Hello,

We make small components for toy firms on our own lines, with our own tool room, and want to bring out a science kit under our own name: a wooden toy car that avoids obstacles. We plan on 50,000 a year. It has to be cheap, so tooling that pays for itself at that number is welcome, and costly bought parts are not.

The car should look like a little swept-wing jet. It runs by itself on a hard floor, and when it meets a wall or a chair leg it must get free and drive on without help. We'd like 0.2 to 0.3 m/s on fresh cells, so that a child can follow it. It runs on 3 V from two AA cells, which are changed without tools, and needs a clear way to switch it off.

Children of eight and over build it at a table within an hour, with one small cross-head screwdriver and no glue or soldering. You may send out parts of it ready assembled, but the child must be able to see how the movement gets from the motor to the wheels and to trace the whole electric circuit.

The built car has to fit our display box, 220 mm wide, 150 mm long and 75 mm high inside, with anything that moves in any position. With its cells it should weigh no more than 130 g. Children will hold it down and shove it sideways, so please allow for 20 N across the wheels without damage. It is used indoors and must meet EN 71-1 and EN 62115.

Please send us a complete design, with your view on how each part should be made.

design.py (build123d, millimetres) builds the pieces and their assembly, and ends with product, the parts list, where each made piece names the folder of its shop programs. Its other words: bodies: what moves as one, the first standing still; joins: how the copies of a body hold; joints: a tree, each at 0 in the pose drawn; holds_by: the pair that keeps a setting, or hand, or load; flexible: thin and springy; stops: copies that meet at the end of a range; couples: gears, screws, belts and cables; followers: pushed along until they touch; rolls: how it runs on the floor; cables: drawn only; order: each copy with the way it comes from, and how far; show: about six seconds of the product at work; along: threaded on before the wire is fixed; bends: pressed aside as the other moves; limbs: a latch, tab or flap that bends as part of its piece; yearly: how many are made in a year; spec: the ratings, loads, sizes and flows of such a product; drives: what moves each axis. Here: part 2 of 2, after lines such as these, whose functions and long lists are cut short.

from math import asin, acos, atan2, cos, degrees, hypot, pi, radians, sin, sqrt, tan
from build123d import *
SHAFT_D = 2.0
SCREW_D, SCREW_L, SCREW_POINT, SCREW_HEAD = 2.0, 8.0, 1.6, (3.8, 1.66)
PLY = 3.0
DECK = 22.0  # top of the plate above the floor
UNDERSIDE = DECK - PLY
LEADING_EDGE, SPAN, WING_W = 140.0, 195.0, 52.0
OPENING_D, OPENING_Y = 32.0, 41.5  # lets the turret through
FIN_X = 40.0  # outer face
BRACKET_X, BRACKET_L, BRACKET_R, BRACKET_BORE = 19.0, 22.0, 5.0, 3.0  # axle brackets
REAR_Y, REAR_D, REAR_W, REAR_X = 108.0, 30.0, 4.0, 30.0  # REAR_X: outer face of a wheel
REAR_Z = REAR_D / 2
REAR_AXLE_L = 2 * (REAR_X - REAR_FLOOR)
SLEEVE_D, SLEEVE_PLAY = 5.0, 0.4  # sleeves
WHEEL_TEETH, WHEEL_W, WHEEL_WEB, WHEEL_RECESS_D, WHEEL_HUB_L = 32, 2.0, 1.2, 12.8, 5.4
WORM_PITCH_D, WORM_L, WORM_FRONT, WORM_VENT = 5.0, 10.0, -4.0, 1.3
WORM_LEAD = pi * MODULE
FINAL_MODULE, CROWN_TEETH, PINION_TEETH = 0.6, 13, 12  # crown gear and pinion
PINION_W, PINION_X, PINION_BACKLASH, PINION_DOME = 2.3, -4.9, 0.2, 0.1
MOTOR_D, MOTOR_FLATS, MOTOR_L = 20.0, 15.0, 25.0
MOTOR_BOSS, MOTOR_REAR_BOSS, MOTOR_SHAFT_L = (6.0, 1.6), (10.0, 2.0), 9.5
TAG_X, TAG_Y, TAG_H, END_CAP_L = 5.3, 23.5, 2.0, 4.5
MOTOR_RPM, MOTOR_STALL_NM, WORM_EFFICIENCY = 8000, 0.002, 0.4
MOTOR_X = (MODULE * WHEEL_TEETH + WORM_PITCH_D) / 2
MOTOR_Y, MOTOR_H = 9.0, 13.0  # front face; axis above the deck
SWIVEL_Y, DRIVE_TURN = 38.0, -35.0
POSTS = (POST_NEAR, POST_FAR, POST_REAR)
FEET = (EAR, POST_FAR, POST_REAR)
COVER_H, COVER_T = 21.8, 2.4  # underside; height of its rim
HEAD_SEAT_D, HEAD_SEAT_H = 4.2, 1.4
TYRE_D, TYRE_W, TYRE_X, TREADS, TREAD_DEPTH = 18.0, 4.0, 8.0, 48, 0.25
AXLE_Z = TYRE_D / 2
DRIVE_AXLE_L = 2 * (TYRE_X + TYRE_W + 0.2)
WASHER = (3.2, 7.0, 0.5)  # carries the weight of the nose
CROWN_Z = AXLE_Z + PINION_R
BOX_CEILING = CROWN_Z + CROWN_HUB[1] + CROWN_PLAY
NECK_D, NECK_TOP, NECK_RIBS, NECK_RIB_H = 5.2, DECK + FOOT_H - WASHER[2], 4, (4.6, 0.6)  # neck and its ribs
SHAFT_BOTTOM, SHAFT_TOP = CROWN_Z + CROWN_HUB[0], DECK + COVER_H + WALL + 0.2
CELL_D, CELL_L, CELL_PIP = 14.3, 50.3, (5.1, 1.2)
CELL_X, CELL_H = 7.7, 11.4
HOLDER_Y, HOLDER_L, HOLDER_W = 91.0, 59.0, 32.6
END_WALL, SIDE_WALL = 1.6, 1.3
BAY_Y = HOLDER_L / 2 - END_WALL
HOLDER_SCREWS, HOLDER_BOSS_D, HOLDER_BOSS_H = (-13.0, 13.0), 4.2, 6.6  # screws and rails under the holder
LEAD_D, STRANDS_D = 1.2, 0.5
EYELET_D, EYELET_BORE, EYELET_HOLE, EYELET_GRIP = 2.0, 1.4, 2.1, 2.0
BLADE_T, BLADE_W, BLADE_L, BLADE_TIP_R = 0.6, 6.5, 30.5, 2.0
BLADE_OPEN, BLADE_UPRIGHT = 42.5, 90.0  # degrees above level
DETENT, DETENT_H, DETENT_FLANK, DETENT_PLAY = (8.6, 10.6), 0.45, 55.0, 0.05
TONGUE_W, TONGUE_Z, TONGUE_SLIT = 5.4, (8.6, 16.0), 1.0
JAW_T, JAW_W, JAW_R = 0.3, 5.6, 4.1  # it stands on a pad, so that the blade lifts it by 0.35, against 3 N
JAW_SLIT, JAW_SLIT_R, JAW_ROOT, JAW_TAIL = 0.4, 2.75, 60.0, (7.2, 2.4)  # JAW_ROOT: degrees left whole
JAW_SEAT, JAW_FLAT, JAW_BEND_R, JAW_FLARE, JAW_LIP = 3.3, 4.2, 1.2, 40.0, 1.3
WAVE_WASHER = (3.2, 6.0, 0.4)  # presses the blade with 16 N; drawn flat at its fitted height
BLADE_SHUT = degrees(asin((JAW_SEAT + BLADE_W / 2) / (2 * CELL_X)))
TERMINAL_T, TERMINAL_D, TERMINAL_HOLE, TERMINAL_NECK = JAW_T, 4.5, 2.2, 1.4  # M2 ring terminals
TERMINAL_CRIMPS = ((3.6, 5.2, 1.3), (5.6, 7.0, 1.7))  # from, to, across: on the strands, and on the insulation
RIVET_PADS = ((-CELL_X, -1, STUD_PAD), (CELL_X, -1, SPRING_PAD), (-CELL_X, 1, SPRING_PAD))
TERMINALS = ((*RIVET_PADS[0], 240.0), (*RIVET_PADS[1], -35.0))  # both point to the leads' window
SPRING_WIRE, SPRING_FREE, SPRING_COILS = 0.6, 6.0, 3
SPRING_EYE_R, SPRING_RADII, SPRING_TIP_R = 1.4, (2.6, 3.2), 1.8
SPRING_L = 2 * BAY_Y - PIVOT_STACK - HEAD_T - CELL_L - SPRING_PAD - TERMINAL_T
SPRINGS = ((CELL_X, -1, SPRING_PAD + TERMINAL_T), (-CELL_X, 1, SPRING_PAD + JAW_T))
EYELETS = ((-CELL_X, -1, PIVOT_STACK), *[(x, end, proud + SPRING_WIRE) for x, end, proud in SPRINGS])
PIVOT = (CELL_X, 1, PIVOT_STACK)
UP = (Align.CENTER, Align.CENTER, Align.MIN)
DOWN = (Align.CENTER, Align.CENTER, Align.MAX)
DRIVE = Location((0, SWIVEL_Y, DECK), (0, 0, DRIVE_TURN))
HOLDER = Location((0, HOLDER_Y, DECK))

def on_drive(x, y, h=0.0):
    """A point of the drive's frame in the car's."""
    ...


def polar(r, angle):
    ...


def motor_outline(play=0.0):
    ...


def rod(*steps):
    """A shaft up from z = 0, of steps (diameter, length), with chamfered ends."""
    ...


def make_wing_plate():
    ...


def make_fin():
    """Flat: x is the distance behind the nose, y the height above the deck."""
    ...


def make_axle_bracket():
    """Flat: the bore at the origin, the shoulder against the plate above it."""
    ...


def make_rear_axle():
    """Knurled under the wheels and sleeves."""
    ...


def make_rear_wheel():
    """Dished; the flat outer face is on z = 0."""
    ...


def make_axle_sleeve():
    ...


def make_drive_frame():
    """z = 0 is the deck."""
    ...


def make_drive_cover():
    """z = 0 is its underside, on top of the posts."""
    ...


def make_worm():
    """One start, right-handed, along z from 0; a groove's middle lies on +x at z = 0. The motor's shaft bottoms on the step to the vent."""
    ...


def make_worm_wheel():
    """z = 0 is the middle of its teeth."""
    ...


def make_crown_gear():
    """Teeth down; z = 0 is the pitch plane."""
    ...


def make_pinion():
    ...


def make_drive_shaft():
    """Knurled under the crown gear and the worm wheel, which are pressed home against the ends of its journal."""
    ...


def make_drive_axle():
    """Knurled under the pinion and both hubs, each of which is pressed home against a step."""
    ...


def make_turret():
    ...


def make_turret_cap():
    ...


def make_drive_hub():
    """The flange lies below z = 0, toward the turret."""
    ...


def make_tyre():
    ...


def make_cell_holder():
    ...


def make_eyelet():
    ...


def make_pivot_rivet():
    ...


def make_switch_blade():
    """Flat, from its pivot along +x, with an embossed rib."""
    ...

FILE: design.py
def make_switch_jaw():
    """A ring spring round its eye. The flared lip on +x leads the blade in under it; the tail keys it between the floor and the blade's stop."""
    flare, r = radians(JAW_FLARE), JAW_BEND_R + JAW_T
    with BuildPart() as part:
        with BuildSketch() as flat:
            Rectangle(JAW_FLAT, JAW_W, align=(Align.MIN, Align.CENTER))
            Rectangle(*JAW_TAIL, align=(Align.MAX, Align.CENTER))
            fillet(flat.vertices().group_by(Axis.X)[0], 0.3)
            Circle(JAW_R)
            with BuildLine(mode=Mode.PRIVATE) as cut:
                CenterArc((0, 0), JAW_SLIT_R, JAW_ROOT / 2 - 180, 360 - JAW_ROOT)
            SlotArc(cut.edge(), JAW_SLIT, mode=Mode.SUBTRACT)
            Circle(EYELET_HOLE / 2, mode=Mode.SUBTRACT)
        extrude(amount=JAW_T)
        revolve(part.faces().sort_by(Axis.X)[-1], Axis((JAW_FLAT, 0, r), (0, -1, 0)), JAW_FLARE)
        extrude(part.faces().sort_by(Axis((0, 0, 0), (cos(flare), 0, sin(flare))))[-1], amount=JAW_LIP)
    return part.part


# ---------------------------------------------------------------- bought

def make_motor():
    """Can, end cap and solder tags; the shaft points to -y from the front face at y = 0."""
    with BuildPart() as part:
        with BuildSketch(Plane.XZ):
            add(motor_outline())
        extrude(amount=-MOTOR_L)
        fillet(part.edges().group_by(Axis.Y)[0], 0.8)
        with BuildSketch(Plane.XZ.offset(END_CAP_L - MOTOR_L)):
            Circle(MOTOR_D)
            add(offset(motor_outline(), -0.2, mode=Mode.PRIVATE), mode=Mode.SUBTRACT)
        extrude(amount=0.2, mode=Mode.SUBTRACT)
        for (d, length), y in ((MOTOR_BOSS, -MOTOR_BOSS[1] / 2), (MOTOR_REAR_BOSS, MOTOR_L + MOTOR_REAR_BOSS[1] / 2)):
            with Locations((0, y, 0)):
                Cylinder(d / 2, length, rotation=(90, 0, 0))
        with Locations(*[(side * TAG_X, TAG_Y, MOTOR_FLATS / 2) for side in (-1, 1)]):
            Box(1.6, 0.3, TAG_H, align=UP)
        with BuildSketch(Plane.XZ.offset(MOTOR_BOSS[1])):
            Circle(SHAFT_D / 2 + 0.02)
        extrude(amount=-MOTOR_BOSS[1] - MOTOR_L - 0.05, mode=Mode.SUBTRACT)
    return part.part


def make_motor_rotor():
    return rod((SHAFT_D, MOTOR_SHAFT_L + MOTOR_L))


def make_cell():
    with BuildPart() as part:
        Cylinder(CELL_D / 2, CELL_L - CELL_PIP[1], align=UP)
        chamfer(part.edges().filter_by(GeomType.CIRCLE), 0.45)
        Cylinder(CELL_PIP[0] / 2, CELL_L, align=UP)
    return part.part


def make_cell_spring():
    """At its fitted length. From its eye on z = 0 the wire runs out flat from under the eyelet's head, rises in a cone, and curls in at its end."""
    low, high, (small, large) = SPRING_WIRE / 2, SPRING_L - SPRING_WIRE / 2, SPRING_RADII
    marks = ((0, SPRING_EYE_R, low), (0.75, SPRING_EYE_R, low), (1.375, small, low), (1.375 + SPRING_COILS, large, high), (1.875 + SPRING_COILS, SPRING_TIP_R, high))
    points = []
    for (t0, r0, z0), (t1, r1, z1) in zip(marks, marks[1:]):  # turns, radius, height
        count = round(16 * (t1 - t0))
        points += [(*polar(r0 + (r1 - r0) * k / count, 2 * pi * (t0 + (t1 - t0) * k / count)), z0 + (z1 - z0) * k / count) for k in range(count)]
    with BuildPart() as part:
        with BuildLine() as path:
            Spline(*points)
        with BuildSketch(Plane(origin=path.line @ 0, z_dir=path.line % 0)):
            Circle(SPRING_WIRE / 2)
        sweep(path=path.line)
    return part.part


def make_ring_terminal():
    """As crimped: the ring on z = 0, the barrels along +x."""
    with BuildPart() as part:
        with BuildSketch():
            Rectangle(TERMINAL_CRIMPS[-1][1], TERMINAL_NECK, align=(Align.MIN, Align.CENTER))
            Circle(TERMINAL_D / 2)
            Circle(TERMINAL_HOLE / 2, mode=Mode.SUBTRACT)
        extrude(amount=TERMINAL_T)
        for start, end, d in TERMINAL_CRIMPS:
            with BuildSketch(Plane.YZ.offset(start)):
                with Locations((0, d / 2 + 0.05)):
                    Circle(d / 2)
                    Circle(d / 2 - TERMINAL_T + 0.05, mode=Mode.SUBTRACT)
            extrude(amount=end - start)
    return part.part


def make_screw():
    head_d, head_h = SCREW_HEAD
    with BuildPart() as part:
        with BuildSketch(Plane.XZ) as section:
            Polygon((0, -SCREW_L), (0.2, -SCREW_L), (SCREW_D / 2, SCREW_POINT - SCREW_L), (SCREW_D / 2, 0), (head_d / 2, 0), (head_d / 2, head_h),
                    (0, head_h), align=None)
            fillet(section.vertices().group_by(Axis.Y)[-1].sort_by(Axis.X)[-1], 0.8)
        revolve(axis=Axis.Z)
        with Locations((0, 0, head_h)):
            for turn in (0, 90):
                Box(2.0, 0.5, 1.0, rotation=(0, 0, turn), align=DOWN, mode=Mode.SUBTRACT)
    return part.part


def make_washer(hole, d, t):
    with BuildPart() as part:
        Cylinder(d / 2, t, align=UP)
        Hole(hole / 2)
    return part.part


def facing(origin, z_dir, x_dir=None):
    return Plane(origin=origin, x_dir=x_dir, z_dir=z_dir).location


def on_wall(x, end, proud, angle=0.0):
    """On an end wall of the holder, z toward the cells; x is raised by angle from the car's -x."""
    return HOLDER * facing((x, end * (BAY_Y - proud), CELL_H), (0, -end, 0), (-cos(radians(angle)), 0, sin(radians(angle))))


SWIVEL = Location((0, SWIVEL_Y, 0))
MOTOR_WAY = (-sin(radians(DRIVE_TURN)), cos(radians(DRIVE_TURN)), 0)
WORM_TURN = 360 * WORM_FRONT / WORM_LEAD  # brings a crest to the wheel's gap

if __name__ == "__main__":
    fin, bracket, sleeve, rear_wheel = make_fin(), make_axle_bracket(), make_axle_sleeve(), make_rear_wheel()
    hub, tyre, screw, eyelet, spring, cell = make_drive_hub(), make_tyre(), make_screw(), make_eyelet(), make_cell_spring(), make_cell()
    terminal = make_ring_terminal()
    assembly = Compound(children=[
        Location((0, 0, UNDERSIDE)) * make_wing_plate(),  # Wing plate-1
        *[facing((x, 0, DECK), (1, 0, 0), (0, 1, 0)) * fin for x in (-FIN_X, FIN_X - PLY)],  # Fin
        *[facing((x, REAR_Y, REAR_Z), (1, 0, 0), (0, 1, 0)) * bracket for x in (-BRACKET_X, BRACKET_X - PLY)],  # Axle bracket
        facing((-REAR_AXLE_L / 2, REAR_Y, REAR_Z), (1, 0, 0)) * make_rear_axle(),  # Rear axle-1
        *[facing((side * (BRACKET_X + SLEEVE_PLAY), REAR_Y, REAR_Z), (side, 0, 0)) * sleeve for side in (-1, 1)],  # Axle sleeve
        facing((-REAR_X, REAR_Y, REAR_Z), (1, 0, 0), (0, 0, 1)) * rear_wheel,  # Red rear wheel-1
        facing((REAR_X, REAR_Y, REAR_Z), (-1, 0, 0), (0, 0, 1)) * rear_wheel,  # Yellow rear wheel-1
        DRIVE * make_drive_frame(),  # Drive frame-1
        DRIVE * Location((0, 0, COVER_H)) * make_drive_cover(),  # Drive cover-1
        DRIVE * Location((MOTOR_X, MOTOR_Y, MOTOR_H)) * make_motor(),  # Motor-1
        DRIVE * facing((MOTOR_X, MOTOR_Y - MOTOR_SHAFT_L, MOTOR_H), (0, 1, 0)) * make_motor_rotor(),  # Motor rotor-1
        DRIVE * facing((MOTOR_X, WORM_FRONT, MOTOR_H), (0, 1, 0), (1, 0, 0)) * Rot(0, 0, WORM_TURN) * make_worm(),  # Worm-1
        DRIVE * Location((0, 0, MOTOR_H), 180 / WHEEL_TEETH) * make_worm_wheel(),  # Worm wheel-1
        SWIVEL * Location((0, 0, SHAFT_BOTTOM)) * make_drive_shaft(),  # Drive shaft-1
        SWIVEL * Location((0, 0, CROWN_Z)) * make_crown_gear(),  # Crown gear-1
        SWIVEL * Location((0, 0, NECK_TOP)) * make_washer(*WASHER),  # Thrust washer-1
        SWIVEL * make_turret(),  # Turret-1
        SWIVEL * make_turret_cap(),  # Turret cap-1
        SWIVEL * facing((-DRIVE_AXLE_L / 2, 0, AXLE_Z), (1, 0, 0)) * make_drive_axle(),  # Drive axle-1
        SWIVEL * facing((PINION_X, 0, AXLE_Z), (1, 0, 0), (0, 0, 1)) * make_pinion(),  # Pinion-1
        *[SWIVEL * facing((side * TYRE_X, 0, AXLE_Z), (side, 0, 0)) * hub for side in (-1, 1)],  # Drive hub
        *[SWIVEL * facing((side * TYRE_X, 0, AXLE_Z), (side, 0, 0), (0, 0, 1)) * tyre for side in (-1, 1)],  # Tyre
        HOLDER * make_cell_holder(),  # Cell holder-1
        *[on_wall(*seat) * eyelet for seat in EYELETS],  # Eyelet
        *[on_wall(*seat) * spring for seat in SPRINGS],  # Cell spring
        *[on_wall(*seat) * terminal for seat in TERMINALS],  # Ring terminal
        on_wall(*RIVET_PADS[2], 90 + BLADE_SHUT) * make_switch_jaw(),  # Switch jaw-1
        on_wall(CELL_X, 1, 0, BLADE_OPEN) * make_switch_blade(),  # Switch blade-1
        on_wall(CELL_X, 1, BLADE_T) * make_washer(*WAVE_WASHER),  # Wave washer-1
        on_wall(*PIVOT) * make_pivot_rivet(),  # Pivot rivet-1
        *[on_wall(x, end, proud + SPRING_L) * cell for x, end, proud in SPRINGS],  # Cell
        *[DRIVE * Location((x, y, COVER_H + HEAD_SEAT_H)) * screw for x, y in POSTS],  # Screw
        *[DRIVE * facing((x, y, -PLY), (0, 0, -1)) * screw for x, y in FEET],  # Screw
        *[HOLDER * facing((0, y, -PLY), (0, 0, -1)) * screw for y in HOLDER_SCREWS],  # Screw
    ])

MOTOR = "130-size brushed DC motor 3 V 0.7 A stall, 8000 rpm, knurled shaft"
BLACK = "#26282b plastic"
CLEAR = "clear plastic"  # shows the crown gear and pinion
ABOVE, BELOW, NEAR, FAR = [0, 0, 1], [0, 0, -1], [-1, 0, 0], [1, 0, 0]
FRONT, REAR = [0, -1, 0], [0, 1, 0]
FINAL_RATIO = CROWN_TEETH / PINION_TEETH


def made(folder, material, finish, **more):
    return {"folder": folder, "material": material, "finish": finish, **more}


def put(copies, way, travel):
    return {"put": copies, "from": way, "travel": travel}


def swing_in(cell, x, end, proud):
    """A cell is set with its minus end on the spring and swung down, square to the throat between lips and divider."""
    way = Vector(0.35 * end, 0, 1)
    at = on_wall(x, end, proud + SPRING_L).position
    return {**put([cell], list(way), 20), "turn": {"at": list(at), "axis": list(Vector(0, -end, 0).cross(way)), "angle": 15}}


def lead(*points):
    """A lead through fixed points, heading at each from the one before toward the one after."""
    ways = [(Vector(points[min(k + 1, len(points) - 1)]) - Vector(points[max(k - 1, 0)])).normalized() for k in range(len(points))]
    return [["body", list(p), list(way)] for p, way in zip(points, ways)]


def on_holder(x, ahead, h):
    """A point ahead of the holder's front face."""
    return x, HOLDER_Y - HOLDER_L / 2 - ahead, DECK + h


def in_crimp(seat):
    """Both ends of a ring terminal's grip on the insulation."""
    start, end, d = TERMINAL_CRIMPS[-1]
    return [tuple((on_wall(*seat) * Pos(along, 0, d / 2 + 0.05)).position) for along in (start, end)]


def twist(side):
    """Bare strands wound one and a half times round a tag of the motor, from its top down."""
    turns = [(side * 1.1 * cos(k * pi / 2), -0.5 * sin(k * pi / 2), TAG_H - 0.25 * k) for k in range(7)]
    return [on_drive(MOTOR_X + side * TAG_X + x, MOTOR_Y + TAG_Y + y, MOTOR_H + MOTOR_FLATS / 2 + h) for x, y, h in turns]


RED_LEAD = [*in_crimp(TERMINALS[0]),
            *[on_holder(*p) for p in ((-2.9, -2.0, 3.5), (-0.6, 0.2, 2.3), (3.0, 1.0, 2.6), (6.5, 0.9, 4.9), (10.5, 0.85, 9.8), (14.0, 0.8, 16.0))],
            *[on_drive(*p) for p in ((2.8, 29.2, 21.0), (7.6, 30.0, 24.4), (11.2, 31.0, 26.4), (14.8, 32.0, 27.4), (17.4, 32.5, 27.0))]]
BLACK_LEAD = [*in_crimp(TERMINALS[1]),
              *[on_holder(*p) for p in ((-0.5, -1.7, 5.8), (-1.7, 0.8, 5.2), (-0.4, 3.4, 5.3), (2.6, 3.9, 6.3), (5.6, 2.4, 8.4), (8.4, 1.0, 11.4),
                                        (12.0, 0.9, 16.6), (15.0, 0.2, 19.6))],
              *[on_drive(*p) for p in ((2.6, 34.0, 20.4), (7.4, 37.6, 19.2), (11.6, 37.6, 21.0), (11.6, 35.2, 24.0), (8.8, 33.4, 25.3), (6.6, 32.8, 25.3))]]
RED_STRANDS = [RED_LEAD[-1], on_drive(18.6, 32.5, 26.0), on_drive(18.4, 32.5, 24.2), *twist(1)]
BLACK_STRANDS = [BLACK_LEAD[-1], on_drive(5.2, 32.5, 25.0), on_drive(4.3, 32.5, 23.9), *twist(-1)]

product = {
    "name": "Wooden obstacle-avoiding toy car kit",
    "yearly": 50000,
    "pieces": {
        "Wing plate": made("wing_plate", "plywood", "plywood"),
        "Fin": made("fin", "plywood", "plywood"),
        "Axle bracket": made("axle_bracket", "plywood", "plywood"),
        "Rear axle": made("rear_axle", "steel C45", "nickel"),
        "Axle sleeve": made("axle_sleeve", "HDPE", "#e8d83a plastic"),
        "Red rear wheel": made("rear_wheel", "PP", "#f01418 plastic"),
        "Yellow rear wheel": made("rear_wheel", "PP", "#e8d83a plastic"),
        "Drive frame": made("drive_frame", "ABS", BLACK),
        "Drive cover": made("drive_cover", "ABS", BLACK),
        "Worm": made("worm", "acetal (POM)", "#f0eee8 plastic"),
        "Worm wheel": made("worm_wheel", "acetal (POM)", "#e6e23c plastic"),
        "Drive shaft": made("drive_shaft", "steel C45", "nickel"),
        "Crown gear": made("crown_gear", "acetal (POM)", "#f0eee8 plastic"),
        "Turret": made("turret", "ABS", CLEAR),
        "Turret cap": made("turret_cap", "ABS", CLEAR),
        "Drive axle": made("drive_axle", "steel C45", "nickel"),
        "Pinion": made("pinion", "acetal (POM)", "#f0eee8 plastic"),
        "Drive hub": made("drive_hub", "PP", "#a02830 plastic"),
        "Tyre": made("tyre", "TPE", "black rubber"),
        "Cell holder": made("cell_holder", "PP", BLACK),
        "Eyelet": made("eyelet", "brass C260", "brass", set=True),
        "Pivot rivet": made("pivot_rivet", "brass C260", "brass", set=True),
        "Switch jaw": made("switch_jaw", "spring steel", "nickel", flexible=True),
        "Switch blade": made("switch_blade", "brass C260", "nickel"),
        "Motor": {"bought": MOTOR, "material": "steel", "finish": "zinc steel", "grams": 16.2},
        "Motor rotor": {"bought": MOTOR, "material": "steel", "finish": "steel", "grams": 0.8},  # the shaft alone; the armature weighs with the can
        "Thrust washer": {"bought": "NYLON M3"},
        "Wave washer": {"bought": "light wave spring washer 3.2 x 6, strip 0.2, free height 0.6, 80 N/mm", "material": "stainless steel", "finish": "stainless steel"},
        "Cell spring": {"bought": f"conical battery contact spring for AA cells with rivet eye, wire {SPRING_WIRE}, free length {SPRING_FREE:g}, 2.2 N/mm",
                        "material": "spring steel", "finish": "nickel", "flexible": True},
        "Ring terminal": {"bought": "uninsulated ring crimp terminal M2 with insulation grip, 26 AWG, 3 A", "material": "brass", "finish": "nickel"},
        "Cell": {"bought": "CELL AA", "finish": "#45407a paint", "grams": 23},
        "Screw": {"bought": "TAPPING 2x8", "finish": "nickel"},
    },
    "bodies": {
        "body": ["Wing plate-1"],
        "rotor": ["Motor rotor-1", "Worm-1"],
        "shaft": ["Drive shaft-1", "Worm wheel-1", "Crown gear-1"],
        "turret": ["Turret-1", "Turret cap-1"],
        "drive wheels": ["Drive axle-1", "Pinion-1", "Drive hub-1", "Drive hub-2", "Tyre-1", "Tyre-2"],
        "rear wheels": ["Rear axle-1", "Axle sleeve-1", "Axle sleeve-2", "Red rear wheel-1", "Yellow rear wheel-1"],
        "blade": ["Switch blade-1"],
    },
    "joins": [
        *[[copy, "Wing plate-1", "press"] for copy in ("Fin-1", "Fin-2", "Axle bracket-1", "Axle bracket-2")],
        *[[copy, "Rear axle-1", "press"] for copy in ("Axle sleeve-1", "Axle sleeve-2", "Red rear wheel-1", "Yellow rear wheel-1")],
        *[[copy, "Drive shaft-1", "press"] for copy in ("Worm wheel-1", "Crown gear-1")],
        *[[copy, "Drive axle-1", "press"] for copy in ("Pinion-1", "Drive hub-1", "Drive hub-2")],
        ["Worm-1", "Motor rotor-1", "press"],
        ["Tyre-1", "Drive hub-1", "press"], ["Tyre-2", "Drive hub-2", "press"],  # stretched over the hub's ribs
        ["Turret cap-1", "Turret-1", "snap"],
        *[[copy, "Cell holder-1", "stake"] for copy in ("Eyelet-1", "Eyelet-2", "Eyelet-3", "Pivot rivet-1")],
        ["Eyelet-1", "Ring terminal-1", "stake"], ["Eyelet-2", "Ring terminal-2", "stake"],
        ["Eyelet-2", "Cell spring-1", "stake"], ["Eyelet-3", "Cell spring-2", "stake"],  # Eyelet-3 also holds the jaw
        ["Cell-1", "Cell holder-1", "snap"], ["Cell-2", "Cell holder-1", "snap"],
    ],
    # The turret is journalled on the drive shaft, so the two form a differential. While both tyres grip, "swivel" runs back as fast as
    # the shaft turns and the turret keeps its heading. Tyre-2, away from the pinion, does all the pulling and bears 60 to 80% of the nose.
    # Rolling takes 0.05 N; blocked, that tyre slips at 0.25 to 0.35 N, and Tyre-1 rolls the turret round at half the shaft's speed.
    "joints": [
        {"name": "drive shaft", "type": "hinge", "on": "body", "moves": "shaft", "at": [0, SWIVEL_Y, DECK + MOTOR_H], "axis": [0, 0, 1]},
        {"name": "motor", "type": "hinge", "on": "body", "moves": "rotor", "at": on_drive(MOTOR_X, MOTOR_Y, MOTOR_H), "axis": MOTOR_WAY},
        {"name": "swivel", "type": "hinge", "on": "shaft", "moves": "turret", "at": [0, SWIVEL_Y, BOX_CEILING + 3], "axis": [0, 0, -1]},
        {"name": "drive axle", "type": "hinge", "on": "turret", "moves": "drive wheels", "at": [0, SWIVEL_Y, AXLE_Z], "axis": [1, 0, 0]},
        {"name": "rear axle", "type": "hinge", "on": "body", "moves": "rear wheels", "at": [0, REAR_Y, REAR_Z], "axis": [1, 0, 0]},
        {"name": "switch", "type": "hinge", "on": "body", "moves": "blade", "at": [CELL_X, HOLDER_Y + BAY_Y - BLADE_T / 2, DECK + CELL_H], "axis": [0, 1, 0],
         "range": [BLADE_SHUT - BLADE_OPEN, BLADE_UPRIGHT - BLADE_OPEN], "holds_by": ["Wave washer-1", "Switch blade-1"]},
    ],
    "stops": [{"joint": "switch", "at": angle - BLADE_OPEN, "between": ["Switch blade-1", "Cell holder-1"]} for angle in (BLADE_SHUT, BLADE_UPRIGHT)],
    "couples": [
        {"follows": "motor", "drive": "drive shaft", "ratio": -WHEEL_TEETH, "between": ["Worm-1", "Worm wheel-1"]},
        {"follows": "drive axle", "drive": "swivel", "ratio": FINAL_RATIO, "between": ["Pinion-1", "Crown gear-1"]},
    ],
    "bends": [["Switch jaw-1", "Switch blade-1"]],
    "limbs": [{"name": "detent", "of": "Cell holder-1", "at": [0, HOLDER_Y + BAY_Y + END_WALL / 2, DECK + TONGUE_Z[0]], "axis": [-1, 0, 0], "range": [0, 5],
               "box": [[-(TONGUE_W + TONGUE_SLIT) / 2, BAY_Y - 2 * DETENT_H, TONGUE_Z[0]], [(TONGUE_W + TONGUE_SLIT) / 2, HOLDER_L / 2 + 1, TONGUE_Z[1] + TONGUE_SLIT / 2]]}],
    "followers": [{"joint": "detent", "between": ["detent", "Switch blade-1"], "toward": -1}],
    "drives": [{"joint": "drive shaft", "by": ["Motor-1", "Motor rotor-1"], "rated": 0.008,
                "peak": MOTOR_STALL_NM * WHEEL_TEETH * WORM_EFFICIENCY, "speed": 6 * MOTOR_RPM / WHEEL_TEETH}],
    "rolls": {"along": FRONT, "wheels": [["drive axle", "Tyre-1"], ["drive axle", "Tyre-2"], ["rear axle", "Red rear wheel-1"], ["rear axle", "Yellow rear wheel-1"]],
              "driven_by": "drive axle"},
    # One rail: 3 V from two primary cells in series, 0.1 to 0.3 A running and 0.7 A stalled. There is no driver, board, sensor or fuse;
    # the tyres slip long before the motor stalls. Lifting the blade stops the car.
    # Near cell's plus, Eyelet-1, terminal, red lead, motor, black lead, terminal, spring, far cell, pivot rivet, blade, jaw, spring, near cell.
    # The leads are 26 AWG. Each is crimped by its strands and its insulation into a ring terminal, so that a pull goes to the eyelet;
    # its other end is stripped and twisted round a tag of the motor.
    "cables": [
        {"d": LEAD_D, "finish": "#e02830 plastic", "through": lead(*RED_LEAD)},
        {"d": LEAD_D, "finish": "black plastic", "through": lead(*BLACK_LEAD)},
        {"d": STRANDS_D, "finish": "copper", "through": lead(*RED_STRANDS)},
        {"d": STRANDS_D, "finish": "copper", "through": lead(*BLACK_STRANDS)},
    ],
    "order": [
        {"group": "axle", "steps": [
            {"put": ["Drive axle-1"]}, put(["Pinion-1"], NEAR, 14),
            put(["Drive hub-1"], NEAR, 8), put(["Drive hub-2"], FAR, 8), put(["Tyre-1"], NEAR, 8), put(["Tyre-2"], FAR, 8)]},
        {"group": "motor", "steps": [{"put": ["Motor-1", "Motor rotor-1"]}, put(["Worm-1"], [-v for v in MOTOR_WAY], 10)]},
        {"group": "drive", "steps": [
            {"put": ["Drive shaft-1"]}, put(["Crown gear-1"], BELOW, 8), put(["Turret-1"], ABOVE, 46), put(["Thrust washer-1"], ABOVE, 26),
            put(["Drive frame-1"], ABOVE, 26), put(["Worm wheel-1"], ABOVE, 16), put(["@axle"], BELOW, 18), put(["Turret cap-1"], BELOW, 10),
            put(["@motor"], ABOVE, 22), put(["Drive cover-1"], ABOVE, 10), put(["Screw-1", "Screw-2", "Screw-3"], ABOVE, 10)]},
        {"group": "holder", "steps": [
            {"put": ["Cell holder-1"]}, put(["Switch blade-1"], FRONT, 10), put(["Switch jaw-1", "Wave washer-1"], FRONT, 10),
            put(["Cell spring-2"], FRONT, 10), put(["Eyelet-3", "Pivot rivet-1"], FRONT, 10),
            put(["Ring terminal-1", "Ring terminal-2"], REAR, 10), put(["Cell spring-1"], REAR, 10), put(["Eyelet-1", "Eyelet-2"], REAR, 10)]},
        {"group": "tail", "steps": [
            {"put": ["Rear axle-1"]}, put(["Axle bracket-1"], NEAR, 16), put(["Axle bracket-2"], FAR, 16),
            put(["Axle sleeve-1"], NEAR, 14), put(["Axle sleeve-2"], FAR, 14), put(["Red rear wheel-1"], NEAR, 8), put(["Yellow rear wheel-1"], FAR, 8)]},
        {"put": ["Wing plate-1"]},  # the leads go in on their ring terminals, and onto the motor after the holder
        put(["@tail"], BELOW, 14),
        {"put": ["@drive"], "path": [[0, OPENING_Y - SWIVEL_Y, 0.5], [0, 0, 25]]},
        put(["Screw-4", "Screw-5", "Screw-6"], BELOW, 10),
        put(["@holder"], ABOVE, 28),
        put(["Screw-7", "Screw-8"], BELOW, 10),
        put(["Fin-1", "Fin-2"], ABOVE, 10),
        *[swing_in(f"Cell-{k + 1}", *seat) for k, seat in enumerate(SPRINGS)],
    ],
    "show": [
        {"move": {"switch": BLADE_SHUT - BLADE_OPEN}, "seconds": 0.7},
        {"move": {"drive shaft": 720, "swivel": 720}, "seconds": 2, "steady": True},
        {"move": {"drive shaft": 1080}, "seconds": 1.5, "steady": True},
        {"move": {"drive shaft": 1800, "swivel": 1440}, "seconds": 2, "steady": True},
    ],
    "spec": {"size": [SPAN, None, None], "grams": 114, "volts": 3},
}
